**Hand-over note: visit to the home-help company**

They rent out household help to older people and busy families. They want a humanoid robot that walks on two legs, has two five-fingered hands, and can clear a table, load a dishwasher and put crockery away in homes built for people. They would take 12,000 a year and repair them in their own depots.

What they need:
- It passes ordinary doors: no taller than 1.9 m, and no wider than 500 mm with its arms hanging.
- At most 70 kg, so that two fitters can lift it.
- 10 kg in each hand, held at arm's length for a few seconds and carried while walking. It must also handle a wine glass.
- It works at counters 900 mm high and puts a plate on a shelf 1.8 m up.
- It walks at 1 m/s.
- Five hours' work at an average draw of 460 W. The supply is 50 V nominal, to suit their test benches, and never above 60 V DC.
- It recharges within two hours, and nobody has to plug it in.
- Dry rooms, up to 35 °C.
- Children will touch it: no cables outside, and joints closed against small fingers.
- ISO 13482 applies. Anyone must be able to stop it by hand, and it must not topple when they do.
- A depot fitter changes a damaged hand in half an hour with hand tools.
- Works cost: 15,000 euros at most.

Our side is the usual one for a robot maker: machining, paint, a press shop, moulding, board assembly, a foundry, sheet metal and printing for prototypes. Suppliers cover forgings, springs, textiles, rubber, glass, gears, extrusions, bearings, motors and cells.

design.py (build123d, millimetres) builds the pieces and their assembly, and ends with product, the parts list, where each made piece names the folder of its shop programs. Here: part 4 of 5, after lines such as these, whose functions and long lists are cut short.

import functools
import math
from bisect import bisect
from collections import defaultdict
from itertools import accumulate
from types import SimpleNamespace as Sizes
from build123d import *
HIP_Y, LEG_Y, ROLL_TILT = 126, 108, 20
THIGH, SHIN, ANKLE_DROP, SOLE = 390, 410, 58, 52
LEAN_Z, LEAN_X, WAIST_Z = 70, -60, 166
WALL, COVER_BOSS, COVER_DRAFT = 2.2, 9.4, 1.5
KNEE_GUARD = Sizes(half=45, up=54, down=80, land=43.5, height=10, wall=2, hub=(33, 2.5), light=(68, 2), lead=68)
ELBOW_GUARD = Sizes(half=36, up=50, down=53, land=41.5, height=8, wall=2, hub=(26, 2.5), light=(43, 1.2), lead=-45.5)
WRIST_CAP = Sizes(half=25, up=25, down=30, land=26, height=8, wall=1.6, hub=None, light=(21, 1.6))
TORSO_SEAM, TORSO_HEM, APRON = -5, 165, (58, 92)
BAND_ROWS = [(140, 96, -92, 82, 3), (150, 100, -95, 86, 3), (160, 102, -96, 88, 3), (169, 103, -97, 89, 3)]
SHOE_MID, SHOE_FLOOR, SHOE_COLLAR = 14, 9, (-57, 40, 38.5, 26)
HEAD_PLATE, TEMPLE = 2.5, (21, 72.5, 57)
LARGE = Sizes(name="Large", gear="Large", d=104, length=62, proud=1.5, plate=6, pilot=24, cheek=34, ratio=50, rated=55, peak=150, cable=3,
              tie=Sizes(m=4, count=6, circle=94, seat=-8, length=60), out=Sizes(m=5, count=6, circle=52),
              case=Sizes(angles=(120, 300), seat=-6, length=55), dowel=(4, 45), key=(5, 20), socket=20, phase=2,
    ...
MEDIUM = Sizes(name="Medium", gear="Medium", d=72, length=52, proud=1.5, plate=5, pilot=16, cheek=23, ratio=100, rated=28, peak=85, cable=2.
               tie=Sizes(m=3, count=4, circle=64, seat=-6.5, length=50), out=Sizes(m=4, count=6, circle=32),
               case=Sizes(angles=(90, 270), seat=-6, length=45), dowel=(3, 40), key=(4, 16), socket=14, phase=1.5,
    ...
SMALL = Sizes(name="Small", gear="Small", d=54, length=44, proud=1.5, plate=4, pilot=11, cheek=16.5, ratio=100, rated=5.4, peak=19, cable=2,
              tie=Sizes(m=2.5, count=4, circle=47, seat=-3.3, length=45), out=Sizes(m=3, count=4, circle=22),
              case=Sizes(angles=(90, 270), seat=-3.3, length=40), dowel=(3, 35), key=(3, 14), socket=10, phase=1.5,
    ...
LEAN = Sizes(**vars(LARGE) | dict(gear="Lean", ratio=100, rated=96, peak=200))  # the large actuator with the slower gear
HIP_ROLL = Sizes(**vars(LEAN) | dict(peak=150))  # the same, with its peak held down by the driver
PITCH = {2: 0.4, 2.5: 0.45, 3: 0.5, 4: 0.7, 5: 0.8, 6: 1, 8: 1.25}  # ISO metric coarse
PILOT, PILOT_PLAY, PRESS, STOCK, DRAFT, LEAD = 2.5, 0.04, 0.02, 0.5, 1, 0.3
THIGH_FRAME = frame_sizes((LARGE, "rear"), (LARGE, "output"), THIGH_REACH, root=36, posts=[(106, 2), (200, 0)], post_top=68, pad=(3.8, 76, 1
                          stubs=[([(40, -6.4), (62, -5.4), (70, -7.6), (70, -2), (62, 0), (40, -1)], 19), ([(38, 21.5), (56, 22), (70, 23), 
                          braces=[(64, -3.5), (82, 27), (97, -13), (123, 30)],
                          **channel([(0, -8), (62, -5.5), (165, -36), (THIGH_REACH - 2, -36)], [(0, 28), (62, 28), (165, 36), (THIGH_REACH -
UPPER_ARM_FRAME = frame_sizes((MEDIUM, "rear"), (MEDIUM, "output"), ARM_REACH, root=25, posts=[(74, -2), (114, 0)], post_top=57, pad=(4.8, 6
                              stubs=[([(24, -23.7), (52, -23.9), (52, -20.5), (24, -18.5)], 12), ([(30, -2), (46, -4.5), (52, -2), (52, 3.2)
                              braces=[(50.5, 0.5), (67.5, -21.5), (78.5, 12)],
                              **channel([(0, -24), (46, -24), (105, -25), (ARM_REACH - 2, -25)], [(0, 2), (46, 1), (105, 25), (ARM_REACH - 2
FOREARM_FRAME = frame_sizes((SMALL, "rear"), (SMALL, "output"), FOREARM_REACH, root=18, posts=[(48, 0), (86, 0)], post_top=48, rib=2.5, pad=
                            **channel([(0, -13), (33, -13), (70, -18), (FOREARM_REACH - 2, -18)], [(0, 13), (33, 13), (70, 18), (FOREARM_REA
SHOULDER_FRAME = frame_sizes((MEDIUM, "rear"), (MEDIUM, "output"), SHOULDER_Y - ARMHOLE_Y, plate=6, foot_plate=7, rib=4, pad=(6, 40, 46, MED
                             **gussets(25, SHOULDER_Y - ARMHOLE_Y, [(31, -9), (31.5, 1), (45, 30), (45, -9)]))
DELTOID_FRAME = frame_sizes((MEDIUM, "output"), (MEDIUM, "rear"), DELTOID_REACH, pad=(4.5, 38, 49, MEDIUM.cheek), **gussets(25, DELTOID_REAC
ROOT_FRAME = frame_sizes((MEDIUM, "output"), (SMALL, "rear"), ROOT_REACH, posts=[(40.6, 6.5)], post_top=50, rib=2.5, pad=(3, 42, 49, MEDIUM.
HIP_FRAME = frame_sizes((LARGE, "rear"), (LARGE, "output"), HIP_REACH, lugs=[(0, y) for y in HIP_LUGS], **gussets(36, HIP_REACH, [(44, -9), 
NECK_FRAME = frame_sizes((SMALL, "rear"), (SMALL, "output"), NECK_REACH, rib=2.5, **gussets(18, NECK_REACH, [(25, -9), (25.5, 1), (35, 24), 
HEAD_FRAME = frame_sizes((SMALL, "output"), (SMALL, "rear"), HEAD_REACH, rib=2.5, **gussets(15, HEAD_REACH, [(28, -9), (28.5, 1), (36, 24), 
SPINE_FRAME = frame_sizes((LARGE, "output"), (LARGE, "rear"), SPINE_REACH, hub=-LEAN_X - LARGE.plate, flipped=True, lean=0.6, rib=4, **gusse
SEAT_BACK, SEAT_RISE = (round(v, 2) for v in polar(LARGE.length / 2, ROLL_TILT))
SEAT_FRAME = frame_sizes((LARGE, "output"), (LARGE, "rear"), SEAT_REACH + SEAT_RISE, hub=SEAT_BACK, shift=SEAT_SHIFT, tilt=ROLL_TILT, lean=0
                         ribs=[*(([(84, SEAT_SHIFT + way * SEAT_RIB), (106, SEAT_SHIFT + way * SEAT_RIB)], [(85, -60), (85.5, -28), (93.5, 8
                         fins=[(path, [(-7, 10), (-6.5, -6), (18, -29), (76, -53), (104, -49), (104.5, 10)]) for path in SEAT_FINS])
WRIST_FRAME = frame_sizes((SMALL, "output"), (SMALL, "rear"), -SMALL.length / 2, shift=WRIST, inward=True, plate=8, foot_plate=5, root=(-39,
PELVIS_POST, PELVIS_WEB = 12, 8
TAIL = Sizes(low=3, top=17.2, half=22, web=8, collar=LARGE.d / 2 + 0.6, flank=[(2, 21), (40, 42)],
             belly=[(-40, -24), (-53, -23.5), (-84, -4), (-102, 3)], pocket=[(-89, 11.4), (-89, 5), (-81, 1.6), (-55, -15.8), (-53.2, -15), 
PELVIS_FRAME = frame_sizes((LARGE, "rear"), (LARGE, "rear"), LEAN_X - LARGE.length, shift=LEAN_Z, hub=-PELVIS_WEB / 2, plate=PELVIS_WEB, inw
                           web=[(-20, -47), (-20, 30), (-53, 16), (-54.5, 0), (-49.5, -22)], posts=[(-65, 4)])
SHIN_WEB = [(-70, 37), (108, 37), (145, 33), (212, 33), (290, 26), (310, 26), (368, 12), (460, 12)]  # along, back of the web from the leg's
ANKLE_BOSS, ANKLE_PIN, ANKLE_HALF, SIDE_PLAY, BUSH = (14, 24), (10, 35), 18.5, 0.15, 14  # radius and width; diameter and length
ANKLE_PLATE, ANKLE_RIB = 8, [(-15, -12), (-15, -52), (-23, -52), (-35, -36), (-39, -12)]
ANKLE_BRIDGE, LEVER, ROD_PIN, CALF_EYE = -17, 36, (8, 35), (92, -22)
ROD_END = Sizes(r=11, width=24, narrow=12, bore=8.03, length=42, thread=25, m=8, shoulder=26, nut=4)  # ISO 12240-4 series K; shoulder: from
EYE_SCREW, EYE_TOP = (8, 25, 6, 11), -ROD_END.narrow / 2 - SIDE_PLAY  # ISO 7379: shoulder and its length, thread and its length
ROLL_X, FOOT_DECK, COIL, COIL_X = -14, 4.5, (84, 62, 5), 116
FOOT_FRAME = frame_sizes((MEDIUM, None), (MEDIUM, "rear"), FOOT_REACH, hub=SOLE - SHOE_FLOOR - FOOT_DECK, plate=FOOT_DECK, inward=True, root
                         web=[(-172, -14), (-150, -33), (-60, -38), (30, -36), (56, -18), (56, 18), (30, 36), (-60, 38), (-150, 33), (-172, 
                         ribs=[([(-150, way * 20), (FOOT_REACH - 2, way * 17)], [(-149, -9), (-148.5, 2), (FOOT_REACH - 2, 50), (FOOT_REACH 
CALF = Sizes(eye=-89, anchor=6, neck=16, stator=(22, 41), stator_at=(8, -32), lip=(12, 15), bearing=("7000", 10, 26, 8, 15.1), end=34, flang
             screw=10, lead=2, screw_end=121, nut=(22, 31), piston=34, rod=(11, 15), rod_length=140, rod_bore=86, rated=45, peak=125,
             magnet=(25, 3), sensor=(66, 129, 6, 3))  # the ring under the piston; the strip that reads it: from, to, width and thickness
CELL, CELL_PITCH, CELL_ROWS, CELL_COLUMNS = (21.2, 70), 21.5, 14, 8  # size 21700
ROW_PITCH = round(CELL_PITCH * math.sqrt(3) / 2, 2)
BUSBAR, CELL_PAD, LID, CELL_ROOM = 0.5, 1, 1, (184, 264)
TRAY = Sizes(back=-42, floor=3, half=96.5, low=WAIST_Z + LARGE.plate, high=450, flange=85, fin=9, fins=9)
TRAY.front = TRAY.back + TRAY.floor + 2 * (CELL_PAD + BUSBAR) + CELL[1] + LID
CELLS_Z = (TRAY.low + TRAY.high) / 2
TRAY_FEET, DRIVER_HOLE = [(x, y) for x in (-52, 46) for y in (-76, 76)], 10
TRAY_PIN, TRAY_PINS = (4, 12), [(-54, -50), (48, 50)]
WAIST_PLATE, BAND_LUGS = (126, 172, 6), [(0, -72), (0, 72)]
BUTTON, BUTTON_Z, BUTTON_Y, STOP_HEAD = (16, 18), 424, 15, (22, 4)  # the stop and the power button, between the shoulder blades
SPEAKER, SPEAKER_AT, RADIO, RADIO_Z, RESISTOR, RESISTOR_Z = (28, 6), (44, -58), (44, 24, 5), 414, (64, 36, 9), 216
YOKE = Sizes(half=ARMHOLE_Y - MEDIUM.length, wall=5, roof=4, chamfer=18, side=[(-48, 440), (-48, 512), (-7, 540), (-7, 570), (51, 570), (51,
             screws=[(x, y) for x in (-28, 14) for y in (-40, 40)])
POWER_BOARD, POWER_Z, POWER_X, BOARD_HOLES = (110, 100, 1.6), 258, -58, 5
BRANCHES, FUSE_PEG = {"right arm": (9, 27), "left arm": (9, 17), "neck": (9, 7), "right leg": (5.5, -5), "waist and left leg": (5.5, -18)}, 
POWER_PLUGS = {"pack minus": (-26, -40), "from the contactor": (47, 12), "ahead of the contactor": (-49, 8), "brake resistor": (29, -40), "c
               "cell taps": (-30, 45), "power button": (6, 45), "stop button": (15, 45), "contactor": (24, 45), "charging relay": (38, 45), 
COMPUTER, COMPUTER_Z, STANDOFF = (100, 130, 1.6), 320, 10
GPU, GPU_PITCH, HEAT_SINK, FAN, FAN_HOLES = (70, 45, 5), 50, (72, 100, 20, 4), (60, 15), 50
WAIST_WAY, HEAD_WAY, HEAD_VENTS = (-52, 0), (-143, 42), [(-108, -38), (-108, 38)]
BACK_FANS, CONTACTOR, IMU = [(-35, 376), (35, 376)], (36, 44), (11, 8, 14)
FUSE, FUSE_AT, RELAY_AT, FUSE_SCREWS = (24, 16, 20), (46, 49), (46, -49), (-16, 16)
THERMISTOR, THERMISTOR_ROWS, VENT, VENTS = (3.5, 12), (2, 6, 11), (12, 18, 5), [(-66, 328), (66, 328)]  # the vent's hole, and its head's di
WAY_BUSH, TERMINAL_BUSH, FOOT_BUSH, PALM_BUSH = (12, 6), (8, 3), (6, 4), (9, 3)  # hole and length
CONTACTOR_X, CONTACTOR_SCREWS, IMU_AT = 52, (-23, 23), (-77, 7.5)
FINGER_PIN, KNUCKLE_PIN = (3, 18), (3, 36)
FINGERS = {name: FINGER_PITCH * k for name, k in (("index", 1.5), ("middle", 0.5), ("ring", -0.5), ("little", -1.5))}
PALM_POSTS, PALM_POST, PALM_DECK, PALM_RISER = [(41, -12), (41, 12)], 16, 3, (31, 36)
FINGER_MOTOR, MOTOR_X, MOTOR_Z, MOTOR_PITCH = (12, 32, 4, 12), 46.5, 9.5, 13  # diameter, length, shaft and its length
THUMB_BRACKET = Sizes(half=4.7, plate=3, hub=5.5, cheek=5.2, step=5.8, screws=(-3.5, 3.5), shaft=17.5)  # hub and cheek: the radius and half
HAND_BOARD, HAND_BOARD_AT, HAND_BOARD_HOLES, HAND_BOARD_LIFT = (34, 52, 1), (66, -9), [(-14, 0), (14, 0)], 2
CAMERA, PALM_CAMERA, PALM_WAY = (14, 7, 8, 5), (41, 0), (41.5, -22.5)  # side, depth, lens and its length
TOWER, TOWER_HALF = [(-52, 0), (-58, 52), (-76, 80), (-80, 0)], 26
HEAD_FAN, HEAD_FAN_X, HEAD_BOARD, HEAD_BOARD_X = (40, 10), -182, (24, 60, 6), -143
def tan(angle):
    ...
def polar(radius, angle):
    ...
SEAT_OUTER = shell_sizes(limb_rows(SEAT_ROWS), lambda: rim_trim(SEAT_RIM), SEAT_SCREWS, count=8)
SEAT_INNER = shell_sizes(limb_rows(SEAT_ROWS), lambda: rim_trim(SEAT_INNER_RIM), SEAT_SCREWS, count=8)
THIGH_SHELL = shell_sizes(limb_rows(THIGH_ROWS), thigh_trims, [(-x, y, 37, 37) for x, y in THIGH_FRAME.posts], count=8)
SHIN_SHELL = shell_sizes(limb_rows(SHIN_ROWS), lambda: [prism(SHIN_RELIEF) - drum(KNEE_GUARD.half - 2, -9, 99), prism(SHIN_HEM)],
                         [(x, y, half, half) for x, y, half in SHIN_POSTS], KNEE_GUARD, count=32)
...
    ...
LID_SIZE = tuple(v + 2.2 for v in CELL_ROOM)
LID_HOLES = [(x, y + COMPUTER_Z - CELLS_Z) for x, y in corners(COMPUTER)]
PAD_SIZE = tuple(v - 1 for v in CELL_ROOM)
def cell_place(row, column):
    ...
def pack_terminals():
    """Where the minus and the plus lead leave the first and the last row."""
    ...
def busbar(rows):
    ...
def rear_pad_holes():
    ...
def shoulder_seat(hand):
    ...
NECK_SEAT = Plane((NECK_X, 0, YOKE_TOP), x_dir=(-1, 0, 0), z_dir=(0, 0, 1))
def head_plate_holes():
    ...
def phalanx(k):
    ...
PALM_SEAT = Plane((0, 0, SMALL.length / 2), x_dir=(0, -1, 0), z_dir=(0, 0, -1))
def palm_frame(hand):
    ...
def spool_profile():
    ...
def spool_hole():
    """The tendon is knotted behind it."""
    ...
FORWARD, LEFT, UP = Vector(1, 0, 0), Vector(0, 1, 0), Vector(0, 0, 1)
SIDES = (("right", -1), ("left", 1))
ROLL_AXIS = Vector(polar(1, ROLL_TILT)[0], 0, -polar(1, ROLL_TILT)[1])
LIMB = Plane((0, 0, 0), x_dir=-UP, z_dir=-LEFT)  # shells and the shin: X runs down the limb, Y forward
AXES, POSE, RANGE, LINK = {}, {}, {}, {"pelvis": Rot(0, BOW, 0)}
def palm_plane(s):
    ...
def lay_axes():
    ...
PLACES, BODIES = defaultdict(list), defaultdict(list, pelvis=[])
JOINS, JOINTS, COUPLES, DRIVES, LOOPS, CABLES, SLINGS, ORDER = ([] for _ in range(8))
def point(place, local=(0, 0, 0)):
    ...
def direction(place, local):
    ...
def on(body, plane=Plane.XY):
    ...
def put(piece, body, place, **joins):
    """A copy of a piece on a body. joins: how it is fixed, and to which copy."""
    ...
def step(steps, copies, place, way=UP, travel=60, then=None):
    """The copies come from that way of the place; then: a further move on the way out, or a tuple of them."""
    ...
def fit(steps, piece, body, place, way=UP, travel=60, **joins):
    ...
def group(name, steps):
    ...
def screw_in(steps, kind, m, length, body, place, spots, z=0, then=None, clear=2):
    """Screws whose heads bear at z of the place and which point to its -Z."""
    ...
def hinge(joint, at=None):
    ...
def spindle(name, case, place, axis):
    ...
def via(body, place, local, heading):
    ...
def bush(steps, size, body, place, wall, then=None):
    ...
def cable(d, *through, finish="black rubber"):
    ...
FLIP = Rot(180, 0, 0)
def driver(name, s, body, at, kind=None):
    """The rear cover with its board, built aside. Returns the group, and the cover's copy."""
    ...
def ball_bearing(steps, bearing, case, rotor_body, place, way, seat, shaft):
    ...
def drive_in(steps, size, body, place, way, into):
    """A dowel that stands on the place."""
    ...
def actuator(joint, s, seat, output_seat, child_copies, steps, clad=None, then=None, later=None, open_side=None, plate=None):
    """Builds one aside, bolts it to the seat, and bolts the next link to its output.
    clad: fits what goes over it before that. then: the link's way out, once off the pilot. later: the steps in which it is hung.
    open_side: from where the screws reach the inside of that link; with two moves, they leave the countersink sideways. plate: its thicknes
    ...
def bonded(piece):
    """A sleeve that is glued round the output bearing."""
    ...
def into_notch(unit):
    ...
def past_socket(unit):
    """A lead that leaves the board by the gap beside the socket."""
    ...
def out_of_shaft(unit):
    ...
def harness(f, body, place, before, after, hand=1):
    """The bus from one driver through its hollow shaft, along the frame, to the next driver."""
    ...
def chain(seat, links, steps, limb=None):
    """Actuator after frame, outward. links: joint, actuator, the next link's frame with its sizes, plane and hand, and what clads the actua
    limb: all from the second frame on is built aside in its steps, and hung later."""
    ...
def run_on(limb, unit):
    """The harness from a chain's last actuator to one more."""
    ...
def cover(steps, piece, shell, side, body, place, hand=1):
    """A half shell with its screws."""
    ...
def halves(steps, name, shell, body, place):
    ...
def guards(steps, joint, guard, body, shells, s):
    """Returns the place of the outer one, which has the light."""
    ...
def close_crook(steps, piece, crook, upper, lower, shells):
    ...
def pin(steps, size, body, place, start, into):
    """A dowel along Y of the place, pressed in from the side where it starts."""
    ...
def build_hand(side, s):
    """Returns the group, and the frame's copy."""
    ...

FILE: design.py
# ---------------------------------------------------------------- arm
def build_arm(side, s, trunk, later, torso_shells):
    name, half, steps = lambda part: f"{side} {part}", MEDIUM.length / 2, []
    arm = chain(on("torso", shoulder_seat(s)), [
        (name("shoulder pitch"), MEDIUM, "Shoulder frame", SHOULDER_FRAME, Plane(FORWARD * -half, x_dir=LEFT * -s, z_dir=FORWARD), 1),
        (name("shoulder roll"), MEDIUM, "Deltoid frame", DELTOID_FRAME, Plane(FORWARD * half, x_dir=-UP, z_dir=-FORWARD), 1),
        (name("arm twist"), MEDIUM, "Upper arm frame", UPPER_ARM_FRAME, Plane(LEFT * -half, x_dir=UP, z_dir=LEFT), 1),
        (name("elbow"), MEDIUM, "Forearm root frame", ROOT_FRAME, LIMB.offset(-half), 1),
        (name("forearm twist"), SMALL, "Forearm frame", FOREARM_FRAME, Plane(FORWARD * (-s * SMALL.length / 2), x_dir=UP, z_dir=FORWARD * s), 1),
        (name("wrist pitch"), SMALL, "Wrist frame", WRIST_FRAME, Plane(FORWARD * (s * SMALL.length / 2), x_dir=LEFT * s, z_dir=FORWARD * -s), 1, bonded("Wrist sleeve"))],
        trunk, Sizes(name=name("arm"), steps=steps, later=later, way=(0, s, -0.3)))
    body, palm = name("hand"), on(name("hand"), palm_plane(s))
    hand, frame = build_hand(side, s)
    yaw = actuator(name("wrist yaw"), SMALL, arm.seat, palm * PALM_SEAT.location, hand, steps, bonded("Wrist sleeve"))
    run_on(arm, yaw)
    groove = WRIST_CAP.land - 1.2
    to_board = [via(body, palm, *spot) for spot in (((PALM_RISER[1], 0, groove), FORWARD), ((MOTOR_X + 2, s * 12, 19), LEFT * s),
                                                    ((PALM_WAY[0], -s * PALM_WAY[1], 1), -UP), ((HAND_BOARD_AT[0] - 14, -s * PALM_WAY[1], -4.5), FORWARD))]
    cable(2, *out_of_shaft(yaw), via(body, palm, (10, 0, groove), FORWARD), *to_board)
    aside, top = [], palm * Pos(0, 0, WRIST_CAP.land)
    cap = fit(aside, "Wrist cap", body, top, glue=frame)
    fit(aside, "Status light", body, light := top * Pos(WRIST_CAP.light[0], 0, WRIST_CAP.light[1]), -UP, 10, glue=cap)
    cable(1, via(body, light, (0, 0, 0), -UP), via(body, palm, (WRIST_CAP.light[0] + 4, 0, groove), FORWARD), *to_board)
    step(steps, group(name("wrist cap"), aside), palm)
    cover(steps, "Hand back shell", HAND_BACK, 1, body, palm)
    for way in (1, -1):
        cover(steps, "Forearm shell", FOREARM_SHELL, 1, name("forearm"), on(name("forearm"), Plane((0, 0, 0), x_dir=-UP, z_dir=FORWARD * way)))
    root = halves(steps, "Forearm root", ROOT_SHELL, name("forearm root"), on(name("forearm root"), LIMB))
    upper = halves(steps, "Upper arm", UPPER_ARM_SHELL, name("upper arm"), on(name("upper arm"), LIMB))
    guard, (x, z), hole_x = guards(steps, "elbow", ELBOW_GUARD, name("upper arm"), upper, s), ELBOW_GUARD.light, ELBOW_GUARD.lead
    spots = (((x, 0, z - 0.4), -FORWARD), ((0, 0, 3), -FORWARD), ((hole_x + 4, 0, 2), (-1, 0, -0.2)), ((hole_x, 0, -2), -UP))
    inside = (((-8, s * 37.4, 46.5), -FORWARD), ((-27.5, s * 33, 48), LEFT * -s), ((-28, s * 4 - 8, 48), LEFT * -s), ((-18, -14, 46), (0.5, -0.5, -1)))
    cable(1, *(via(name("upper arm"), guard, *spot) for spot in spots), *(via(name("upper arm"), LINK[name("upper arm")], *spot) for spot in inside), *into_notch(arm.units[3]))
    close_crook(steps, "Elbow gusset", ELBOW_CROOK, name("upper arm"), name("forearm root"), upper + root)
    group(name("arm"), steps)
    sleeve = put(f"{side.title()} shoulder sleeve", name("upper arm"), LINK[name("shoulder")], glue=upper[0])
    JOINS.append([sleeve, torso_shells[0], "glue"])
    SLINGS.append([sleeve, name("upper arm"), "torso"])
    later.append({"put": [sleeve], "along": upper[0]})
    return arm.units[0]


# ---------------------------------------------------------------- leg
def calf_length(angle):
    """From eye to eye at that pitch of the ankle."""
    back, down = polar(LEVER, angle)
    return math.hypot(back + CALF_EYE[1], SHIN + down - CALF_EYE[0])


def calf_lean(angle):
    back, down = polar(LEVER, angle)
    return math.degrees(math.atan2(back + CALF_EYE[1], SHIN + down - CALF_EYE[0]))


def build_calf(side, s, frame_place, steps):
    """The roller screw drive that pitches the ankle."""
    joint, shin, case, rod, spin = (f"{side} {part}" for part in ("ankle pitch", "shin", "calf drive", "push rod", "calf rotor"))
    angle, (low, high, speed), aside = POSE[joint], RANGE[joint], []
    eye = LINK[shin] * Pos(CALF_EYE[1], 0, -CALF_EYE[0]) * Rot(0, 180 + calf_lean(angle), 0)
    at = eye * Pos(0, 0, -CALF.eye)
    far = eye * Pos(0, 0, calf_length(angle))
    piston = far * Pos(0, 0, -CALF.rod_length - ROD_END.shoulder)
    shell = fit(aside, "Calf drive housing", case, at)
    step(screw_steps := [], screw := [put("Roller screw", spin, at), put("Roller nut", rod, piston)], at)
    for k in (1, 0):
        ball_bearing(screw_steps, CALF.bearing, case, spin, at * Pos(0, 0, CALF.lip[1] + k * CALF.bearing[3]), -UP, shell, screw[0])
    step(aside, group(f"{case} screw", screw_steps), at, UP, 90)
    motor = [fit(aside, "Calf stator", case, at, -UP, glue=shell), fit(aside, "Calf rotor", spin, at, -UP, press=screw[0])]
    fit(aside, "Small motor encoder ring", spin, at, -UP, glue=motor[1])
    step(aside, driver(joint, SMALL, case, at, "Calf")[0], at, -UP)
    fit(aside, "Calf drive anchor", case, at, -UP)
    screw_in(aside, "Cap", SMALL.tie.m, 20, case, at * FLIP, circle_of(SMALL.tie), SMALL.length + CALF.anchor)
    guide = fit(aside, "Calf drive guide", case, at, UP, 100)
    screw_in(aside, "Cap", SMALL.tie.m, 16, case, at, circle_of(SMALL.tie), CALF.end + CALF.flange)
    plunger = fit(aside, "Push rod", rod, piston, UP, 100, glue=screw[1])
    fit(aside, "Stroke magnet", rod, piston * Pos(0, 0, CALF.piston), UP, 120, glue=plunger)
    fit(aside, "Stroke sensor", case, at * Rot(0, 0, 35), FORWARD, 20, glue=guide)
    cable(1, *past_socket(Sizes(size=SMALL, case=case, at=at)), *(via(case, at, (*polar(r, 35), z), UP) for r, z in ((SMALL.d / 2 + 2, -30), (SMALL.d / 2 + 2, CALF.end + CALF.flange + 4), (CALF.guide[1] / 2 + 2, CALF.sensor[0]))))
    for piece, body, place in (("Upper rod end", case, eye), ("Lower rod end", rod, far * FLIP)):
        fit(eye_steps := [], piece, body, place)
        fit(eye_steps, "Lock nut", body, place * Pos(0, 0, ROD_END.shoulder - ROD_END.nut), UP, 25)
        step(aside, group(f"{side} {piece.lower()}", eye_steps), place, -UP, 20)
    step(steps, group(case, aside), frame_place)
    fit(steps, "Shoulder screw", shin, frame_place * Pos(CALF_EYE[0], s * CALF_EYE[1], eye_seat()), UP, 40)
    hinge(joint)
    leans = [calf_lean(a) - calf_lean(angle) for a in range(low, high + 1)]
    JOINTS.append({"name": f"{side} calf swing", "type": "hinge", "on": shin, "moves": case, "at": point(eye), "axis": direction(eye, LEFT), "range": [round(min(leans), 2), round(max(leans), 2)]})
    JOINTS.append({"name": f"{side} calf stroke", "type": "slide", "on": case, "moves": rod, "at": point(piston), "axis": direction(at, UP), "range": [round(calf_length(a) - calf_length(angle), 2) for a in (low, high)]})
    spindle(spin, case, at * Pos(0, 0, CALF.lip[1]), direction(at, UP))
    LOOPS.append({"between": [rod, f"{side} ankle"], "at": point(far), "axis": direction(far, LEFT)})
    COUPLES.append({"follows": spin, "drive": f"{side} calf stroke", "ratio": -360 / CALF.lead, "between": screw, "unit": True})
    DRIVES.append({"joint": joint, "by": motor, "rated": CALF.rated, "peak": CALF.peak, "speed": speed})
    return Sizes(size=SMALL, case=case, at=at)


def build_foot(side):
    """Returns the group, the yoke's copy and the roll actuator."""
    steps, foot, ankle = [], f"{side} foot", f"{side} ankle"
    place, shoe = on(foot, Plane(UP * -FOOT_FRAME.hub, x_dir=-FORWARD, z_dir=UP)), LINK[foot] * Pos(0, 0, -SOLE)
    frame, yoke = fit(steps, "Foot frame", foot, place), put("Ankle yoke", ankle, LINK[ankle])
    bush(steps, FOOT_BUSH, foot, place * Pos(-COIL_X, 0, 0), frame)
    roll = actuator(f"{side} ankle roll", MEDIUM, place * foot_seat(FOOT_FRAME).location, on(ankle, ANKLE_SEAT), [yoke], steps, plate=ANKLE_PLATE)
    fit(steps, "Charging coil", foot, shoe * Pos(COIL_X, 0, SHOE_FLOOR - COIL[2]), -UP, 20, glue=frame)
    sole = fit(steps, "Sole", foot, shoe, -UP, glue=frame)
    fit(steps, "Shoe upper", foot, shoe, UP, 130, glue=sole)
    cable(2.5, via(foot, shoe, (COIL_X, 0, SHOE_FLOOR), UP), via(foot, shoe, (COIL_X - 30, 0, 38), (-1, 0, 0.8)), via(foot, shoe, (40, 0, SOLE + 40), -FORWARD), *flipped(past_socket(roll)))
    return group(foot, steps), yoke, roll


def hip_cover(side, s, steps):
    ball, screws = on(f"{side} hip", Plane((0, 0, 0), x_dir=LEFT * s, z_dir=ROLL_AXIS)), hip_screws()
    fit(steps, "Hip cover", f"{side} hip", ball, UP, 100)
    screw_in(steps, "Black cover", 3, screws[0][4], f"{side} hip", ball, [screw[:2] for screw in screws], screws[0][2])

def build_leg(side, s, seat, trunk, later):
    name, half, steps = lambda part: f"{side} {part}", LARGE.length / 2, []
    leg = chain(seat, [
        (name("hip pitch"), LARGE, "Hip frame", HIP_FRAME, Plane(ROLL_AXIS * half, x_dir=LEFT * -s, z_dir=-ROLL_AXIS), 1,
         lambda steps, _: cover(steps, f"Pelvis {side} half", PELVIS_SHELL, -s, "pelvis", on("pelvis", Plane.XZ))),
        (name("hip roll"), HIP_ROLL, f"{side.title()} seat frame", SEAT_FRAME, Plane((-SEAT_BACK, 0, SEAT_RISE), x_dir=-UP, z_dir=FORWARD), s, lambda steps, _: hip_cover(side, s, steps)),
        (name("leg twist"), LARGE, f"{side.title()} thigh frame", THIGH_FRAME, Plane(LEFT * (-s * half), x_dir=UP, z_dir=LEFT * s), s)],
        trunk, Sizes(name=name("leg"), steps=steps, later=later, way=(-0.4, 0, -1)))
    shin, place = name("shin"), on(name("shin"), Plane((0, 0, 0), x_dir=-UP, z_dir=LEFT * -s))
    frame = put(f"{side.title()} shin frame", shin, place)
    knee = actuator(name("knee"), LARGE, leg.seat, place * SHIN_SEAT.location, [frame], steps)
    run_on(leg, knee)
    for turn in (Pos(), FLIP):
        fit(steps, "Ankle bush", shin, place * Pos(SHIN, 0, 0) * turn, UP, 30, press=frame)
    calf = build_calf(side, s, place, steps)
    foot, yoke, roll = build_foot(side)
    step(steps, foot, LINK[shin], -UP)
    for size, x in ((ANKLE_PIN, 0), (ROD_PIN, -LEVER)):
        pin(steps, size, name("ankle"), LINK[name("ankle")] * Pos(x, 0, 0), -size[1] / 2, yoke)
    back, along = -SHIN_WEB[0][1] - 2, lambda body, at, *spots: [via(body, at, (x, s * y, z), (u, s * v, w)) for (x, y, z), (u, v, w) in spots]
    cable(3, *out_of_shaft(knee), *along(shin, place, ((14, 0, back), FORWARD), ((80, 0, back), FORWARD), ((104, -24, back), (0.5, -1, 0)), ((127, -49, -18), (0.3, -0.3, 1))), *into_notch(calf))
    cable(2.5, *past_socket(calf), *(via(calf.case, calf.at, (SMALL.d / 2 + 3.5, 6, z), UP) for z in (-30, CALF.end + CALF.flange + 4)), *along(shin, place, ((320, -30, -20), FORWARD)),
          *along(name("ankle"), LINK[name("ankle")], ((-22, 21.5, 4), -UP), ((-28, 21.5, -44), -UP), ((-31, 9, -58), -LEFT)), *flipped(out_of_shaft(roll)))
    for way in (1, -1):
        shell, kind = (SEAT_OUTER, "outer") if way == -s else (SEAT_INNER, "inner")
        cover(steps, f"{side.title()} {kind} seat shell", shell, way, name("seat"), LINK[name("seat")] * Pos(0, s * (LEG_Y - HIP_Y), 0) * LIMB.location)
    lower = halves(steps, "Shin", SHIN_SHELL, shin, on(shin, LIMB))
    upper = halves(steps, "Thigh", THIGH_SHELL, name("thigh"), on(name("thigh"), LIMB))
    guard, (x, z) = guards(steps, "knee", KNEE_GUARD, shin, lower, s), KNEE_GUARD.light
    cable(1, via(shin, guard, (x, 0, z), -UP), via(shin, guard, (x, 0, -WALL), -UP), *along(shin, place, ((80, 0, back), FORWARD)))
    close_crook(steps, "Knee gusset", KNEE_CROOK, name("thigh"), shin, upper + lower)
    group(name("leg"), steps)
    return leg.units[0]


def flipped(points):
    return [[body, at, [-v for v in heading]] for body, at, heading in points[::-1]]


# ---------------------------------------------------------------- torso and head
def build_pack():
    """The battery with the boards and fans that it carries. Returns the group."""
    steps, tray, z = [], on("torso", Plane.YZ), TRAY.back + TRAY.floor
    box = fit(steps, "Battery tray", "torso", tray)
    layer = lambda height, y=CELLS_Z: tray * Pos(0, y, height)
    for face, way in ((TRAY.low, 1), (TRAY.high, -1)):
        bush(steps, WAY_BUSH, "torso", on("torso", Plane((*WAIST_WAY, face + way * (tray_wall() + 0.8)), z_dir=UP * way)), box, [-60 * v for v in direction(tray, UP)])
    for at in pack_terminals():
        bush(steps, TERMINAL_BUSH, "torso", tray * Pos(*at, TRAY.back) * FLIP, box)
    for at in VENTS:
        fit(steps, "Pack vent", "torso", tray * Pos(*at, TRAY.back) * FLIP, UP, 10, press=box)
    rear_pad = fit(steps, "Rear cell pad", "torso", layer(z), UP, 80, glue=box)
    spans = ([(0,), *((k, k + 1) for k in range(1, CELL_ROWS - 1, 2)), (CELL_ROWS - 1,)], [(k, k + 1) for k in range(0, CELL_ROWS, 2)])
    low, high = z + CELL_PAD + BUSBAR, z + CELL_PAD + BUSBAR + CELL[1]
    rear, front = ({rows: put("Busbar" if len(rows) > 1 else "End busbar", "torso", layer(height + BUSBAR * turn, sum(cell_place(row, 0)[1] for row in rows) / len(rows)) * Rot(0, 180 * turn, 0))
                    for rows in span for turn in [rows[0] % 2]}
                   for span, height in zip(spans, (low - BUSBAR, high)))
    cells = []
    for row in range(CELL_ROWS):
        for column in range(CELL_COLUMNS):
            cells.append(put("Cell", "torso", tray * Pos(*cell_place(row, column), high if row % 2 else low) * (FLIP if row % 2 else Pos())))
            JOINS.extend([cells[-1], bar, "weld"] for bars in (rear, front) for rows, bar in bars.items() if row in rows)
    # The cells stand in a fixture on the bench, where the laser reaches the strips on both sides; the welded block is lowered into the tray.
    block_steps = []
    for copies_ in (rear.values(), cells):
        step(block_steps, list(copies_), tray, UP, 80)
    for row in THERMISTOR_ROWS:
        x, y = cell_place(row, CELL_COLUMNS // 2)
        fit(block_steps, "Thermistor", "torso", tray * Pos(x + CELL_PITCH / 2, y + ROW_PITCH / 3, low + 2), UP, 80, glue=cells[row * CELL_COLUMNS + CELL_COLUMNS // 2])
    step(block_steps, list(front.values()), tray, UP, 80)
    step(steps, group("cell block", block_steps), tray, UP, 80)
    front_pad = fit(steps, "Front cell pad", "torso", layer(high + BUSBAR))
    JOINS.extend([bar, pad_, "glue"] for bars, pad_ in ((rear, rear_pad), (front, front_pad)) for bar in bars.values())
    # Each cell has a mica sleeve, and the block is potted in fire-barrier foam; neither is drawn
    lid = fit(steps, "Battery lid", "torso", layer(TRAY.front - LID), glue=front_pad)
    JOINS.append([lid, box, "glue"])
    step(steps, [put("Standoff", "torso", layer(TRAY.front - LID) * Pos(*at), press=lid) for at in LID_HOLES], tray)
    for piece, height in (("Radio module", RADIO_Z), ("Brake resistor", RESISTOR_Z)):
        fit(steps, piece, "torso", layer(TRAY.front, height), glue=lid)
    place = layer(TRAY.front - LID + STANDOFF, COMPUTER_Z)
    board = fit(steps, "Computer board", "torso", place)
    screw_in(steps, "Pan", 3, 8, "torso", place, corners(COMPUTER), COMPUTER[2])
    modules = [fit(steps, "GPU module", "torso", place * Pos(0, way * GPU_PITCH / 2, COMPUTER[2]), solder=board) for way in (-1, 1)]
    sink = place * Pos(0, 0, COMPUTER[2] + GPU[2])
    JOINS.append([fit(steps, "Heat sink", "torso", sink, glue=modules[0]), modules[1], "glue"])
    power = layer(POWER_X, POWER_Z) * Rot(0, 180, 0)
    fit(steps, "Power board", "torso", power)
    screw_in(steps, "Pan", 3, 8, "torso", power, corners(POWER_BOARD), POWER_BOARD[2])
    for fan_place in (sink * Pos(0, 0, HEAT_SINK[2]), *(tray * Pos(y, height, POWER_X) * Rot(0, 180, 90) for y, height in BACK_FANS)):
        fit(steps, "Fan", "torso", fan_place)
        screw_in(steps, "Pan", 3, 20, "torso", fan_place, FAN_SCREWS, FAN[1])
    for piece, at, screws in (("Contactor", (CONTACTOR_X, 0), CONTACTOR_SCREWS), ("Main fuse", FUSE_AT, FUSE_SCREWS), ("Charging relay", RELAY_AT, FUSE_SCREWS)):
        top = LINK["torso"] * Pos(*at, TRAY.high) * Rot(0, 0, 90)
        fit(steps, piece, "torso", top)
        screw_in(steps, "Pan", 3, 8, "torso", top, [(y, 0) for y in screws], 3)
    return group("battery pack", steps)


def build_head(steps, covers, torso_shells):
    half = SMALL.length / 2
    neck = chain(on("torso", NECK_SEAT), [("neck turn", SMALL, "Neck frame", NECK_FRAME, Plane(LEFT * -half, x_dir=-UP, z_dir=LEFT), 1),
                                         ("neck nod", SMALL, "Head frame", HEAD_FRAME, Plane(LEFT * half, x_dir=RIM.z_dir, z_dir=-LEFT), 1)], steps)
    rim, visor = on("head", RIM), on("head", VISOR)
    sleeve = fit(covers, "Neck sleeve", "torso", LINK["torso"], (0.2, 0, 1), 150, glue=torso_shells[0])
    base = fit(covers, "Head plate", "head", rim)
    JOINS.append([sleeve, base, "glue"])
    SLINGS.append([sleeve, "torso", "head"])
    screw_in(covers, "Cap", SMALL.tie.m, 8, "head", rim, head_plate_holes())
    hub = rim * Pos(HEAD_BOARD_X, 0, 0)
    fit(covers, "Camera hub", "head", hub, glue=base)
    fit(covers, "Head fan", "head", rim * Pos(HEAD_FAN_X, 0, 0), glue=base)
    lead = lambda *to: cable(1, via("head", hub, (0, 0, HEAD_BOARD[2]), UP), *to)
    lead(via("head", rim, (HEAD_FAN_X + HEAD_FAN[0] / 2, 0, 8), -FORWARD))
    (x0, z0), (x1, z1), (x2, z2), _ = TOWER
    mounts = [Plane(((a[0] + b[0]) / 2, y, (a[1] + b[1]) / 2), x_dir=LEFT, z_dir=(b[1] - a[1], 0, a[0] - b[0])) for a, b in (((x0, z0), (x1, z1)), ((x1, z1), (x2, z2))) for y in (-15, 15)]
    mounts += [Plane((-67, way * (TOWER_HALF - 36 * tan(1.5)), 35), x_dir=FORWARD, z_dir=(0, way, tan(1.5))) for way in (-1, 1)]
    for mount in mounts:
        fit(covers, "Camera", "head", rim * mount.location, UP, 20, glue=base)
        way, middle = math.copysign(1, mount.origin.Y), mount.origin + mount.z_dir * CAMERA[1] / 2
        out = FORWARD * -1 if mount.x_dir == FORWARD else LEFT * way
        beside = [via("head", rim, (middle.X - 12, way * (TOWER_HALF + 5), middle.Z - 4), FORWARD)] * (out.Y != 0)
        lead(via("head", rim, (-95, way * (TOWER_HALF + 5), middle.Z - 4), FORWARD), *beside, via("head", rim, middle + out * CAMERA[0] / 2, -out))
    back, aside = fit(covers, "Rear head shell", "head", visor, UP, 150, glue=base), []
    front = fit(aside, "Visor", "head", visor, glue=base)
    JOINS.append([front, back, "glue"])
    for way in (-1, 1):
        place = LINK["head"] * Plane((TEMPLE[0], way * (TEMPLE[1] - 5), TEMPLE[2]), z_dir=LEFT * way).location
        fit(aside, "Status light", "head", place, UP, 10, glue=front)
        lead(via("head", place, (0, 0, 0), UP))
    step(covers, group("visor", aside), visor, UP, 200)
    _, _, place, nod, _ = neck.last
    cable(2, *out_of_shaft(nod), via("head", place, (4, 0, -11), (1, 0, -1)), via("head", rim, (*HEAD_WAY, -1), UP), via("head", hub, (0, HEAD_BOARD[1] / 2 - 4, HEAD_BOARD[2]), -UP))
    return neck.units[0]


def lay_out():
    lay_axes()
    steps, covers, limbs, pelvis, torso = [], [], [], on("pelvis", Plane.XZ.offset(PELVIS_WEB / 2)), LINK["torso"]
    frame = fit(steps, "Pelvis frame", "pelvis", pelvis)
    fit(steps, "Inertial sensor", "pelvis", pelvis * Pos(*IMU_AT, (TAIL.web - PELVIS_WEB) / 2), UP, 30, glue=frame)
    place = on("spine", Plane(FORWARD * (LEAN_X + LARGE.plate), x_dir=UP, z_dir=FORWARD))
    lean = actuator("waist lean", LEAN, pelvis * foot_seat(PELVIS_FRAME).location, place * cheek_seat(SPINE_FRAME).location, [put("Spine frame", "spine", place)], steps,
                    then=[150 * v for v in direction(LINK["pelvis"], UP)], open_side=([2 * v for v in direction(pelvis, UP)], [70 * v for v in direction(place, UP)]))
    hips = [build_leg(side, s, pelvis * seat.location, steps, limbs) for (side, s), seat in zip(SIDES, (cheek_seat(PELVIS_FRAME), PELVIS_FAR_SEAT))]
    aside, waist = [], torso * Pos(0, 0, WAIST_Z)
    deck = fit(aside, "Waist plate", "torso", waist)
    for at in TRAY_PINS:
        drive_in(aside, TRAY_PIN, "torso", waist * Pos(*at), UP, deck)
    band = fit(band_steps := [], "Waist band", "torso", torso)
    fit(band_steps, "Loudspeaker", "torso", torso * Pos(*SPEAKER_AT, BAND_ROWS[0][0] + WALL), glue=band)
    step(aside, group("waist band", band_steps), torso, -UP)
    screw_in(aside, "Black cover", 3, band_screws()[0][4], "torso", torso * FLIP, BAND_LUGS, band_screws()[0][2])
    twist = actuator("waist twist", LARGE, place * foot_seat(SPINE_FRAME).location, waist * WAIST_SEAT.location, group("waist", aside), steps, bonded("Spine sleeve"))
    harness(SPINE_FRAME, "spine", place, lean, twist)
    step(steps, build_pack(), torso)
    screw_in(steps, "Flat", 4, 10, "torso", torso, TRAY_FEET, TRAY.low + 5, clear=TRAY.high - TRAY.low)
    fit(steps, "Shoulder yoke", "torso", torso)
    screw_in(steps, "Flat", 4, 10, "torso", torso, YOKE.screws, TRAY.high + YOKE.wall)
    shells = [cover(covers, piece, shell, way, "torso", on("torso", BAND_PLANE.offset(TORSO_SEAM))) for piece, shell, way in (("Chest shell", CHEST_SHELL, 1), ("Back shell", BACK_SHELL, -1))]
    for piece, way in (("Stop button", -1), ("Power button", 1)):
        fit(covers, piece, "torso", on("torso", Plane((TORSO_SEAM - button_land(), way * BUTTON_Y, BUTTON_Z), z_dir=FORWARD)), -UP, 25, glue=shells[1])
    shoulders = [build_arm(side, s, steps, limbs, shells) for side, s in SIDES]
    wire_trunk(lean, twist, hips, [*shoulders, build_head(steps, covers, shells)])
    ORDER.extend(steps + covers + limbs)


def wire_trunk(lean, twist, hips, uppers):
    torso, pelvis = LINK["torso"], LINK["pelvis"]
    at = lambda spot, heading: via("torso", torso, spot, heading)
    board, top, bottom = POWER_X - 6, POWER_Z + POWER_BOARD[1] / 2 - 6, POWER_Z - POWER_BOARD[1] / 2 + 6
    plug = lambda name, heading: at((board, -POWER_PLUGS[name][0], POWER_Z + POWER_PLUGS[name][1]), heading)
    front, (minus, plus) = TRAY.front + STANDOFF + 4, pack_terminals()
    along = lambda way, z: [at((x, way * (TRAY.half + 5), z), FORWARD) for x in (TRAY.back + 2, TRAY.front - 2)]
    up_front = lambda way, y: at((CONTACTOR_X - 2, way * y, TRAY.high), UP)
    stud = lambda way: [at((CONTACTOR_X, way * 30, TRAY.high + CONTACTOR[1] + 10), LEFT * -way), at((CONTACTOR_X, way * 9, TRAY.high + CONTACTOR[1]), -UP)]
    cable(5, at((TRAY.back + TRAY.floor + CELL_PAD, *minus), -FORWARD), at((board, minus[0] - 12, minus[1] + 20), (0, -1, 1)), plug("pack minus", -LEFT))
    cable(5, at((TRAY.back + TRAY.floor + CELL_PAD, *plus), -FORWARD), at((board + 4, plus[0] + 12, plus[1] - 4), LEFT), *along(1, plus[1] - 10), up_front(1, 92), at((FUSE_AT[0], FUSE_AT[1] + FUSE[0] / 2, TRAY.high + 14), -LEFT), finish="red rubber")
    cable(5, at((*FUSE_AT, TRAY.high + FUSE[2]), UP), *stud(1), finish="red rubber")
    cable(2, plug("ahead of the contactor", LEFT), *along(1, top + 40), up_front(1, 98), at((CONTACTOR_X + 6, 50, TRAY.high + CONTACTOR[1] + 4), -LEFT), at((CONTACTOR_X, 12, TRAY.high + CONTACTOR[1] - 3), -LEFT), finish="red rubber")
    cable(5, plug("from the contactor", -LEFT), *along(-1, top + 16), up_front(-1, 92), *stud(-1), finish="red rubber")
    for name, end in (("contactor", at((CONTACTOR_X + 8, -CONTACTOR[0] / 2 + 2, TRAY.high + 26), LEFT)), ("charging relay", at((RELAY_AT[0] + FUSE[1] / 2, RELAY_AT[1], TRAY.high + 12), -FORWARD))):
        cable(2, plug(name, -LEFT), *along(-1, top + 30), up_front(-1, 98), at((CONTACTOR_X + 9, -66, TRAY.high + 24), LEFT), end)
    cable(4, at((*RELAY_AT, TRAY.high + FUSE[2]), UP), at((CONTACTOR_X - 14, -20, TRAY.high + CONTACTOR[1] + 12), LEFT), at((CONTACTOR_X - 3, 9, TRAY.high + CONTACTOR[1] - 3), FORWARD), finish="red rubber")
    cable(4, at((WAIST_WAY[0] - 1, -2, TRAY.low + 8), UP), *(at((WAIST_WAY[0] - 2, y, TRAY.low + 18), -LEFT) for y in (-14, -60)), at((TRAY.back - 7, -86, TRAY.low + 50), (0, -0.4, 1)),
          *along(-1, TRAY.low + 80), *(at((TRAY.front + 8, 2 - TRAY.half, z), UP) for z in (TRAY.low + 104, TRAY.high - 40)), up_front(-1, 89), at((RELAY_AT[0], RELAY_AT[1] - FUSE[0] / 2, TRAY.high + 14), LEFT), finish="red rubber")
    cable(2.5, plug("brake resistor", -LEFT), *along(-1, RESISTOR_Z + 8), at((TRAY.front + RESISTOR[2] / 2, -RESISTOR[0] / 2, RESISTOR_Z), LEFT))
    crown = COMPUTER_Z + COMPUTER[1] / 2 - 5
    cable(2, at((front, -20, crown), UP), at((TRAY.front + RADIO[2] / 2, -15, RADIO_Z - RADIO[1] / 2), UP))
    cable(1.5, at((front, -30, COMPUTER_Z - COMPUTER[1] / 2 + 5), -UP), at((66, -58, TRAY.low + 14), -UP), at((66, -58, WAIST_Z - 4), -UP), at((*SPEAKER_AT, BAND_ROWS[0][0] + WALL + SPEAKER[1]), -UP))
    cable(2.5, at((front, 30, crown), UP), *(at((x, TRAY.half + 5, crown + 15), -FORWARD) for x in (TRAY.front - 2, TRAY.back + 2)), at((TRAY.back - 12, 60, TRAY.high - 22), -LEFT),
          at((WAIST_WAY[0] - 3, 12, TRAY.high - 20), -LEFT), *(at((WAIST_WAY[0] - 3, 1, z), UP) for z in (TRAY.high - 9, TRAY.high + 2)), *into_notch(uppers[-1]))
    for d, name, z in ((3, "computer", COMPUTER_Z - 30), (2, "computer's buses", COMPUTER_Z - 8)):
        cable(d, plug(name, LEFT), *along(1, z), at((front, COMPUTER[0] / 2 - 6, z), -LEFT))
    cable(1.5, plug("cell taps", (0, 1, 1)), at((-50, plus[0], plus[1] - 30), UP), at((TRAY.back + TRAY.floor + CELL_PAD, plus[0], plus[1] - 2), FORWARD))
    cable(1.5, at((front, -COMPUTER[0] / 2 + 6, COMPUTER_Z), FORWARD), at((front + 30, -FAN[0] / 2, COMPUTER_Z), LEFT))
    for way, name in ((-1, "stop button"), (1, "power button")):
        cable(1.5, plug(name, UP), at((-80, way * 2, BACK_FANS[0][1]), UP), at((-82, way * 6, BUTTON_Z - 8), UP), at((TORSO_SEAM - button_land() + BUTTON[1], way * BUTTON_Y, BUTTON_Z), -FORWARD))
    for (y, z), name in zip(BACK_FANS, ("right fan", "left fan")):
        cable(1.5, plug(name, UP), at((board, y, z - FAN[0] / 2), UP))
    for unit, y, name in zip(uppers, (-3, 3, 0), ("right arm", "left arm", "neck")):
        cable(unit.size.cable, plug(name, UP), at((board, y, top + 20), UP), at((WAIST_WAY[0] - 3, y, TRAY.high - 30), UP), at((WAIST_WAY[0], y, TRAY.high + 2), UP), *into_notch(unit))
    groove = WAIST_Z + PILOT + 1.7
    cable(3, *out_of_shaft(twist), at((-12, 0, groove), -FORWARD), at((WAIST_WAY[0] + 7, 0, groove), -FORWARD), at((WAIST_WAY[0] - 1, 0, TRAY.low + 8), UP), at((board, 0, bottom), UP), plug("waist and left leg", UP))
    low = lambda *spots: [*flipped(into_notch(lean)), *(via("pelvis", pelvis, *spot) for spot in spots)]
    down, beside = ((-112, -39, 29), (0.3, 0.6, -1)), lambda s: [((-98, s * (TAIL.half + 3), 14), (1, 0, -0.6)), ((-74, s * (TAIL.half + 2.5), -2), (1, 0, -0.4)), ((-56, s * (TAIL.half + 2.5), -14), (1, 0, -0.9))]
    round_hip = lambda r, y, angle: ((polar(r, angle)[0], y, polar(r, angle)[1]), (polar(1, angle + 90)[0], 0, polar(1, angle + 90)[1]))
    cable(3, *low(down, *beside(-1), round_hip(50.5, -24, 208), ((-36, -16, -36), LEFT)), *into_notch(hips[0]))
    cable(3, *low(down, *(((-106, y, TAIL.top + 2.4), LEFT) for y in (-20, 21)), *beside(1), round_hip(53.3, 24, 208), round_hip(51.5, 21, 226), ((-25.5, 16, -44), -LEFT)), *into_notch(hips[1]))
    cable(1.5, *low(down, ((-86, -TAIL.half - 4, IMU_AT[1] + 3), (1, 0.2, -0.3)), ((IMU_AT[0], -TAIL.web / 2 - IMU[2], IMU_AT[1]), LEFT)))


# ---------------------------------------------------------------- what each piece is
PALE, BLACK, SLATE = "#c9c8c4", "#141416", "#2b2d30"
CASTING = {"material": "aluminium A380", "finish": "aluminium"}
FRAME = {"material": "aluminium A380", "finish": f"{BLACK} paint"}
FINGER_LINK = {"material": "aluminium A380", "finish": f"{SLATE} paint"}
TURNED = {"material": "aluminium 6061-T6", "finish": "aluminium"}
EXTRUDED = {"material": "aluminium 6063-T6", "finish": "aluminium"}
SHAFT = {"material": "alloy steel 42CrMo4", "finish": "steel"}
SHEET = {"material": "galvanised steel DX51D", "finish": "zinc steel"}
STRIP = {"material": "copper", "finish": "copper"}
GAP_PAD = {"material": "silicone", "finish": "grey rubber"}
BOARD = {"material": "FR4", "finish": "green plastic"}
KNIT_SHELL = {"material": "PC-ABS", "finish": f"{PALE} fabric"}
SEAT_SHELL = KNIT_SHELL | {"inside": f"{BLACK} plastic"}
BLACK_SHELL = {"material": "PC-ABS", "finish": f"{BLACK} plastic"}
HAND_SHELL = {"material": "PC-ABS", "finish": f"{SLATE} plastic"}
CARRIER = {"material": "PA6-GF30", "finish": f"{BLACK} plastic"}
TINTED = {"material": "PC", "finish": "#050506 gloss plastic"}
KNIT_SLEEVE = {"material": "fabric", "finish": f"{PALE} fabric"}
ELASTIC = {"material": "rubber", "finish": f"{PALE} fabric"}
STRETCH = {"material": "rubber NR", "finish": f"{PALE} fabric"}
RUBBER = {"material": "rubber", "finish": f"{BLACK} rubber"}
SILICONE = {"material": "silicone", "finish": f"{SLATE} rubber"}
MADE = [
    (FRAME, ["Large housing", "Large rear cover", "Medium housing", "Medium rear cover", "Small housing", "Small rear cover", "Pelvis frame", "Spine frame", "Hip frame",
        "Left seat frame", "Left thigh frame", "Foot frame", "Shoulder frame", "Deltoid frame", "Upper arm frame", "Forearm root frame", "Forearm frame", "Wrist frame",
        "Neck frame", "Head frame", "Right seat frame", "Right thigh frame", "Left shin frame", "Right shin frame", "Ankle yoke", "Right palm frame", "Left palm frame"]),
    (SHAFT, ["Large rotor shaft", "Medium rotor shaft", "Small rotor shaft", "Push rod"]),
    (TURNED, ["Large output shaft", "Medium output shaft", "Small output shaft", "Tendon spool", "Calf drive housing", "Calf drive anchor", "Calf drive guide"]),
    (BOARD, ["Large driver board", "Medium driver board", "Small driver board", "Power board", "Computer board", "Hand board", "Calf driver board"]),
    (CASTING, ["Waist plate", "Battery tray", "Shoulder yoke"]),
    (FINGER_LINK, ["Proximal phalanx", "Middle phalanx", "Distal phalanx", "Thumb base", "Thumb bracket"]),
    (EXTRUDED, ["Heat sink"]),
    (SHEET, ["Battery lid"]),
    (STRIP, ["Busbar", "End busbar"]),
    (GAP_PAD, ["Rear cell pad", "Front cell pad"]),
    (KNIT_SHELL, ["Thigh right half", "Thigh left half", "Shin right half", "Shin left half", "Upper arm right half", "Upper arm left half", "Forearm root right half",
        "Forearm root left half", "Forearm shell", "Chest shell", "Back shell", "Shoe upper"]),
    (BLACK_SHELL, ["Pelvis right half", "Pelvis left half", "Inner knee guard", "Outer knee guard", "Inner elbow guard", "Outer elbow guard", "Hip cover", "Waist band", "Wrist sleeve", "Spine sleeve", "Rear head shell"]),
    (SEAT_SHELL, ["Right outer seat shell", "Right inner seat shell", "Left outer seat shell", "Left inner seat shell"]),
    (HAND_SHELL, ["Right palm shell", "Left palm shell", "Hand back shell", "Wrist cap"]),
    (KNIT_SLEEVE, ["Right shoulder sleeve", "Left shoulder sleeve"]),
    (ELASTIC, ["Neck sleeve"]),
    (STRETCH, ["Knee gusset", "Elbow gusset"]),
    (RUBBER, ["Sole"]),
    (TINTED, ["Visor"]),
    (CARRIER, ["Head plate"]),
    (SILICONE, ["Proximal pad", "Middle pad", "Fingertip"]),
]


def bought(name, grams, finish="steel", material="steel", **more):
    return {"bought": name, "material": material, "finish": finish, "grams": grams, **more}


def thread(male, m, start, end):
    return {"male": male, "d": m, "pitch": PITCH[m], "from": list(start), "to": list(end)}

def bought_pieces():
    pieces, dark = {}, f"{BLACK} plastic"
    for s in (LARGE, LEAN, MEDIUM, SMALL):
        motor, gear = f"frameless torque motor {s.motor}", f"strain wave reducer {s.cup} mm, {s.ratio}:1"
        ring = f"sealed crossed-roller bearing {s.pilot} x {s.d}"
        taps = [thread(False, s.out.m, (round(x, 3), round(y, 3), s.race_end), (round(x, 3), round(y, 3), s.hub_end)) for x, y in circle_of(s.out)]
        parts = [("stator", motor, "copper"), ("rotor", motor, "steel"), ("wave generator", gear, "steel"), ("flexspline", gear, "steel"), ("circular spline", gear, "blackened steel"),
                 ("output bearing inner ring", ring, "blackened steel"), ("output bearing outer ring", ring, "blackened steel"),
                 ("motor encoder ring", f"magnetic encoder ring {s.stator[0] - 1:g} mm", dark), ("output encoder ring", f"magnetic encoder ring, bore {s.tube[1]}", dark)]
        pieces |= {f"{s.gear if name == gear else s.name} {part}": bought(name, grams, finish) for (part, name, finish), grams in zip(parts, s.grams)}
        pieces[f"{s.gear} flexspline"]["threads"] = taps
        pieces[f"{s.name} bus socket"] = bought(f"keyed right-angle blade socket, 80 V {60 if s.name == 'Large' else 25} A with a data pair", round(s.socket / 8, 1), dark, "plastic")
        pieces |= {f"Bearing {s.bearing[0]} {part} ring": {"bought": f"BEARING {s.bearing[0]}"} for part in ("inner", "outer")}
    pieces |= {f"Bearing {CALF.bearing[0]} {part} ring": bought("angular-contact ball bearing 7000, 10 x 26 x 8", grams) for part, grams in (("inner", 6), ("outer", 13))}
    # Every screw is bought with a thread-locking patch
    standards = {"Cap": ("ISO4762", "blackened steel"), "Flat": ("ISO10642", "blackened steel"), "Pan": ("ISO7045", "zinc steel"), "Cover": ("ISO10642", f"{PALE} paint"), "Black cover": ("ISO10642", "blackened steel")}
    for name in PLACES:
        kind, _, size = name.partition(" screw ")
        if size:
            pieces[name] = {"bought": f"{standards[kind][0]} {size}", "finish": standards[kind][1]}
    pieces |= {f"Pin {d}x{length}": {"bought": f"ISO2338 {d}x{length}", "finish": "blackened steel"} for d, length in (FINGER_PIN, KNUCKLE_PIN)}
    pieces |= {f"Pin {d}x{length}": bought(f"hardened dowel pin ISO 8734 {d} x {length}", round(d * d * length / 162, 1))
               for d, length in (ANKLE_PIN, ROD_PIN, TRAY_PIN, *(pin for s in (LARGE, MEDIUM, SMALL) for pin in (s.dowel, s.key)))}
    pieces |= {f"Cable bush {d}x{length}": bought(f"nylon cable bush for a {d} mm hole", round(d * length / 300 + 0.05, 2), dark, "plastic") for d, length in (WAY_BUSH, TERMINAL_BUSH, FOOT_BUSH, PALM_BUSH)}
    for piece, shaft in (("Finger gear motor", FINGER_MOTOR[3]), ("Thumb gear motor", THUMB_BRACKET.shaft)):
        name = f"coreless gear motor 12 mm, 12 V 5 W, 256:1, with encoder, shaft 4 x {shaft}"
        pieces |= {piece: bought(name, 19), f"{piece} shaft": bought(name, round((shaft + 6) / 10, 1))}
    calf, screw_name = "frameless torque motor 41 x 40, 48 V, 1.3 N m peak", "planetary roller screw 10 x 2 with nut, C 12 kN"
    shank = [thread(True, ROD_END.m, (0, 0, ROD_END.length - ROD_END.thread), (0, 0, ROD_END.length))]
    return pieces | {
        "Calf stator": bought(calf, 215, "copper"), "Calf rotor": bought(calf, 85), "Roller screw": bought(screw_name, 94), "Roller nut": bought(screw_name, 66),
        "Lock nut": {"bought": "ISO4035 M8", "finish": "blackened steel"}, "Stroke magnet": bought("ring magnet 25 x 15 x 3", 5, dark, "ferrite"),
        "Stroke sensor": bought("absolute magnetic position sensor, 60 mm, 3.3 V, SPI", 3, dark, "plastic"),
        "Upper rod end": bought("rod end ISO 12240-4 K, male M8", 33, "blackened steel", threads=shank),
        "Lower rod end": bought("rod end ISO 12240-4 K, male M8, with spacers to 24 wide", 40, "blackened steel", threads=shank),
        "Shoulder screw": bought("shoulder screw ISO 7379 8 x 25, M6", 17, threads=[thread(True, EYE_SCREW[2], (0, 0, 0), (0, 0, -EYE_SCREW[3]))]),
        "Ankle bush": bought("bronze bush ISO 4379 10 x 14 x 12", 8, "bronze", "bronze"),
        "Charging coil": bought("inductive receiver coil on ferrite with rectifier, detuning switch and link to its mat, 1 kW", 95, "copper", "copper"),
        "Cell": bought("lithium-ion cell 21700, 3.6 V 5.7 Ah", 69, "#3f7d5a plastic"), "Standoff": {"bought": f"STANDOFF M3x{STANDOFF}"},
        "Main fuse": bought("ceramic battery fuse 80 V 80 A, breaking 3 kA, in its holder", 18, dark, "plastic"), "Thermistor": bought("NTC thermistor 10 kilohm, probe 3.5 x 12", 0.3, dark, "plastic"),
        "Charging relay": bought("sealed DC relay 72 V 50 A, coil 12 V 1.5 W", 35, dark, "plastic"), "Pack vent": bought("press-in battery vent with burst film and flame arrester", 6),
        "Brake resistor": bought("flat aluminium-clad resistor 3.3 ohm, 50 W, 1 kJ pulse", 45, "aluminium", "aluminium"),
        "Loudspeaker": bought("loudspeaker 28 mm, 8 ohm 2 W", 7, dark, "plastic"), "Radio module": bought("wireless LAN and millimetre-wave module with antennas, USB, 5 V", 8, dark, "FR4"),
        "Shaft bush": bought("sintered bronze bush 4 x 6 x 3", 0.35, "bronze", "bronze"), "Touch sensor": bought("tactile force sensor 6 x 6, 0.03 to 30 N, 3.3 V, I2C", 0.1, dark, "FR4"),
        "GPU module": bought("GPU computer module 70 x 45, 12 V 25 W", 35, dark, "FR4"),
        "Fan": bought("fan 60 x 15, 12 V 2 W", 35, dark, "plastic"), "Head fan": bought("fan 40 x 10, 5 V 0.5 W", 13, dark, "plastic"),
        "Contactor": bought("sealed DC contactor 100 A, coil 12 V 2 W", 120, dark, "plastic"), "Inertial sensor": bought("six-axis inertial sensor module with CAN, 36 to 72 V", 3, dark, "plastic"),
        "Power button": bought("momentary push button 16 mm, 60 V 0.5 A", 7, dark, "plastic"),
        "Stop button": bought("latching stop button 16 mm, two break contacts, 60 V 1 A", 9, "#a3201a plastic", "plastic"),
        "Joint light": bought("LED indicator 6 mm with current regulator, 24 to 75 V", 0.3, "white plastic", "plastic"),
        "Status light": bought("LED indicator 6 mm with resistor, 5 to 12 V", 0.3, "white plastic", "plastic"),
        "Camera": bought("wide-angle USB camera module 14 x 14, 5 V 0.5 W", 3, dark, "plastic"), "Camera hub": bought("camera and microphone hub module, USB 3, 36 to 72 V 6 W", 16, dark, "FR4")}


def show():
    grip = lambda side, angle: {f"{side} {name} 1": angle for name in FINGERS} | {f"{side} thumb 1": min(angle * 0.6, 0), f"{side} thumb swing": angle * -0.3}
    reach = {"waist twist": 52, "waist lean": -6, "neck turn": 20, "neck nod": -10, "left shoulder pitch": 12, "left elbow": -25, "left wrist pitch": 20, "left arm twist": -8, "left shoulder roll": 6,
             "right shoulder pitch": 35, "right elbow": -30, "right forearm twist": 60, "right wrist yaw": -20, **grip("right", -26), **grip("left", -26)}
    lift = {"right shoulder pitch": 42, "right shoulder roll": 8, "right arm twist": 8, "right elbow": 15, "right wrist pitch": -20, "left elbow": 25, "left forearm twist": -60, "left wrist yaw": 20, **grip("right", 4), **grip("left", 22)}
    lower = {"waist twist": -12, "waist lean": 8, "neck turn": -25, "neck nod": 16, "right shoulder pitch": 20, "right shoulder roll": 6, "right arm twist": 16, "right elbow": -58,
             "right forearm twist": 0, "right wrist pitch": 0, "right wrist yaw": 15, "left shoulder pitch": -10}
    stride = {"left hip pitch": 22, "left knee": 45, "left ankle pitch": 12, "left hip roll": 10, "left leg twist": 18, "left ankle roll": -10, **grip("right", -26)}
    down = {joint: 0 for joint in stride if joint.startswith("left")}
    other = {joint.replace("left", "right"): angle * 0.8 for joint, angle in stride.items() if joint in down}
    rest = {joint: 0 for moves in (reach, lift, lower, stride, other) for joint in moves}
    return [{"move": moves, "seconds": seconds} for moves, seconds in ((reach, 1.4), (lift, 1), (lower, 1.4), (stride, 0.7), (down, 0.5), (other, 0.6), (rest, 0.9))]


# ---------------------------------------------------------------- pieces that share their features
def make_large_housing():
    return housing(LARGE)


def make_large_rear_cover():
    return rear_cover(LARGE)


def make_large_rotor_shaft():
    return revolved(rotor_shaft_profile(LARGE))


def make_large_output_shaft():
    return revolved(output_shaft_profile(LARGE))


def make_large_driver_board():
    return driver_board(LARGE)


def make_medium_housing():
    return housing(MEDIUM)


def make_medium_rear_cover():
    return rear_cover(MEDIUM)


def make_medium_rotor_shaft():
    return revolved(rotor_shaft_profile(MEDIUM))


def make_medium_output_shaft():
    return revolved(output_shaft_profile(MEDIUM))


def make_medium_driver_board():
    return driver_board(MEDIUM)


def make_small_housing():
    return housing(SMALL)


def make_small_rear_cover():
    return rear_cover(SMALL)


def make_small_rotor_shaft():
    return revolved(rotor_shaft_profile(SMALL))


def make_small_output_shaft():
    return revolved(output_shaft_profile(SMALL))


def make_small_driver_board():
    return driver_board(SMALL)


def make_pelvis_frame():
    return link_frame(PELVIS_FRAME)


def make_spine_frame():
    return link_frame(SPINE_FRAME)


def make_hip_frame():
    return link_frame(HIP_FRAME)


def make_left_seat_frame():
    return link_frame(SEAT_FRAME)


def make_left_thigh_frame():
    return link_frame(THIGH_FRAME)


def make_foot_frame():
    return link_frame(FOOT_FRAME)


def make_shoulder_frame():
    return link_frame(SHOULDER_FRAME)


def make_deltoid_frame():
    return link_frame(DELTOID_FRAME)


def make_upper_arm_frame():
    return link_frame(UPPER_ARM_FRAME)


def make_forearm_root_frame():
    return link_frame(ROOT_FRAME)


def make_forearm_frame():
    return link_frame(FOREARM_FRAME)


def make_wrist_frame():
    return link_frame(WRIST_FRAME)


def make_neck_frame():
    return link_frame(NECK_FRAME)


def make_head_frame():
    return link_frame(HEAD_FRAME)


def make_right_seat_frame():
    return link_frame(SEAT_FRAME, -1)


def make_right_thigh_frame():
    return link_frame(THIGH_FRAME, -1)


def make_left_shin_frame():
    return shin_frame(1)


def make_right_shin_frame():
    return shin_frame(-1)


def make_right_palm_frame():
    return palm_frame(1)


def make_left_palm_frame():
    return palm_frame(-1)


def make_proximal_phalanx():
    return phalanx(0)


def make_middle_phalanx():
    return phalanx(1)


def make_distal_phalanx():
    return phalanx(2)


def make_tendon_spool():
    return revolved(spool_profile(), holes=[spool_hole()])


def make_calf_drive_housing():
    return revolved(calf_housing_profile(), holes=calf_housing_holes())


def make_calf_drive_anchor():
    return revolved(calf_anchor_profile(), holes=tie_holes(SMALL, -SMALL.length, CALF.anchor))


def make_calf_drive_guide():
    return revolved(calf_guide_profile(), holes=tie_holes(SMALL, CALF.end + CALF.flange, CALF.flange))


def make_push_rod():
    return revolved(push_rod_profile())


def make_battery_lid():
    return plate(*LID_SIZE, LID, 3, LID_HOLES, 4.2)


def make_busbar():
    return busbar(2)


def make_end_busbar():
    return busbar(1)


def make_rear_cell_pad():
    return plate(*PAD_SIZE, CELL_PAD, 3, rear_pad_holes(), 8)


def make_front_cell_pad():
    return plate(*PAD_SIZE, CELL_PAD, 3)


def make_power_board():
    with BuildPart() as board:
        add(plate(*POWER_BOARD, 3, corners(POWER_BOARD)))
        with Locations([(FUSE_PEG[0], y) for _, y in BRANCHES.values()]):
            Hole(FUSE_PEG[1] / 2)
    return board.part


def make_computer_board():
    return plate(*COMPUTER, 3, corners(COMPUTER))


def make_hand_board():
    return plate(*HAND_BOARD, 2, HAND_BOARD_HOLES, 2.2)


def make_thigh_right_half():
    return half_shell(THIGH_SHELL, 1)


def make_thigh_left_half():
    return half_shell(THIGH_SHELL, -1)


def make_shin_right_half():
    return half_shell(SHIN_SHELL, 1)


def make_shin_left_half():
    return half_shell(SHIN_SHELL, -1)


def make_upper_arm_right_half():
    return half_shell(UPPER_ARM_SHELL, 1)


def make_upper_arm_left_half():
    return half_shell(UPPER_ARM_SHELL, -1)


def make_forearm_root_right_half():
    return half_shell(ROOT_SHELL, 1)


def make_forearm_root_left_half():
    return half_shell(ROOT_SHELL, -1)


def make_pelvis_right_half():
    return half_shell(PELVIS_SHELL, 1)


def make_pelvis_left_half():
    return half_shell(PELVIS_SHELL, -1)


def make_right_outer_seat_shell():
    return half_shell(SEAT_OUTER, 1)


def make_right_inner_seat_shell():
    return half_shell(SEAT_INNER, -1)


def make_right_palm_shell():
    return half_shell(PALM_SHELL, -1, 1)
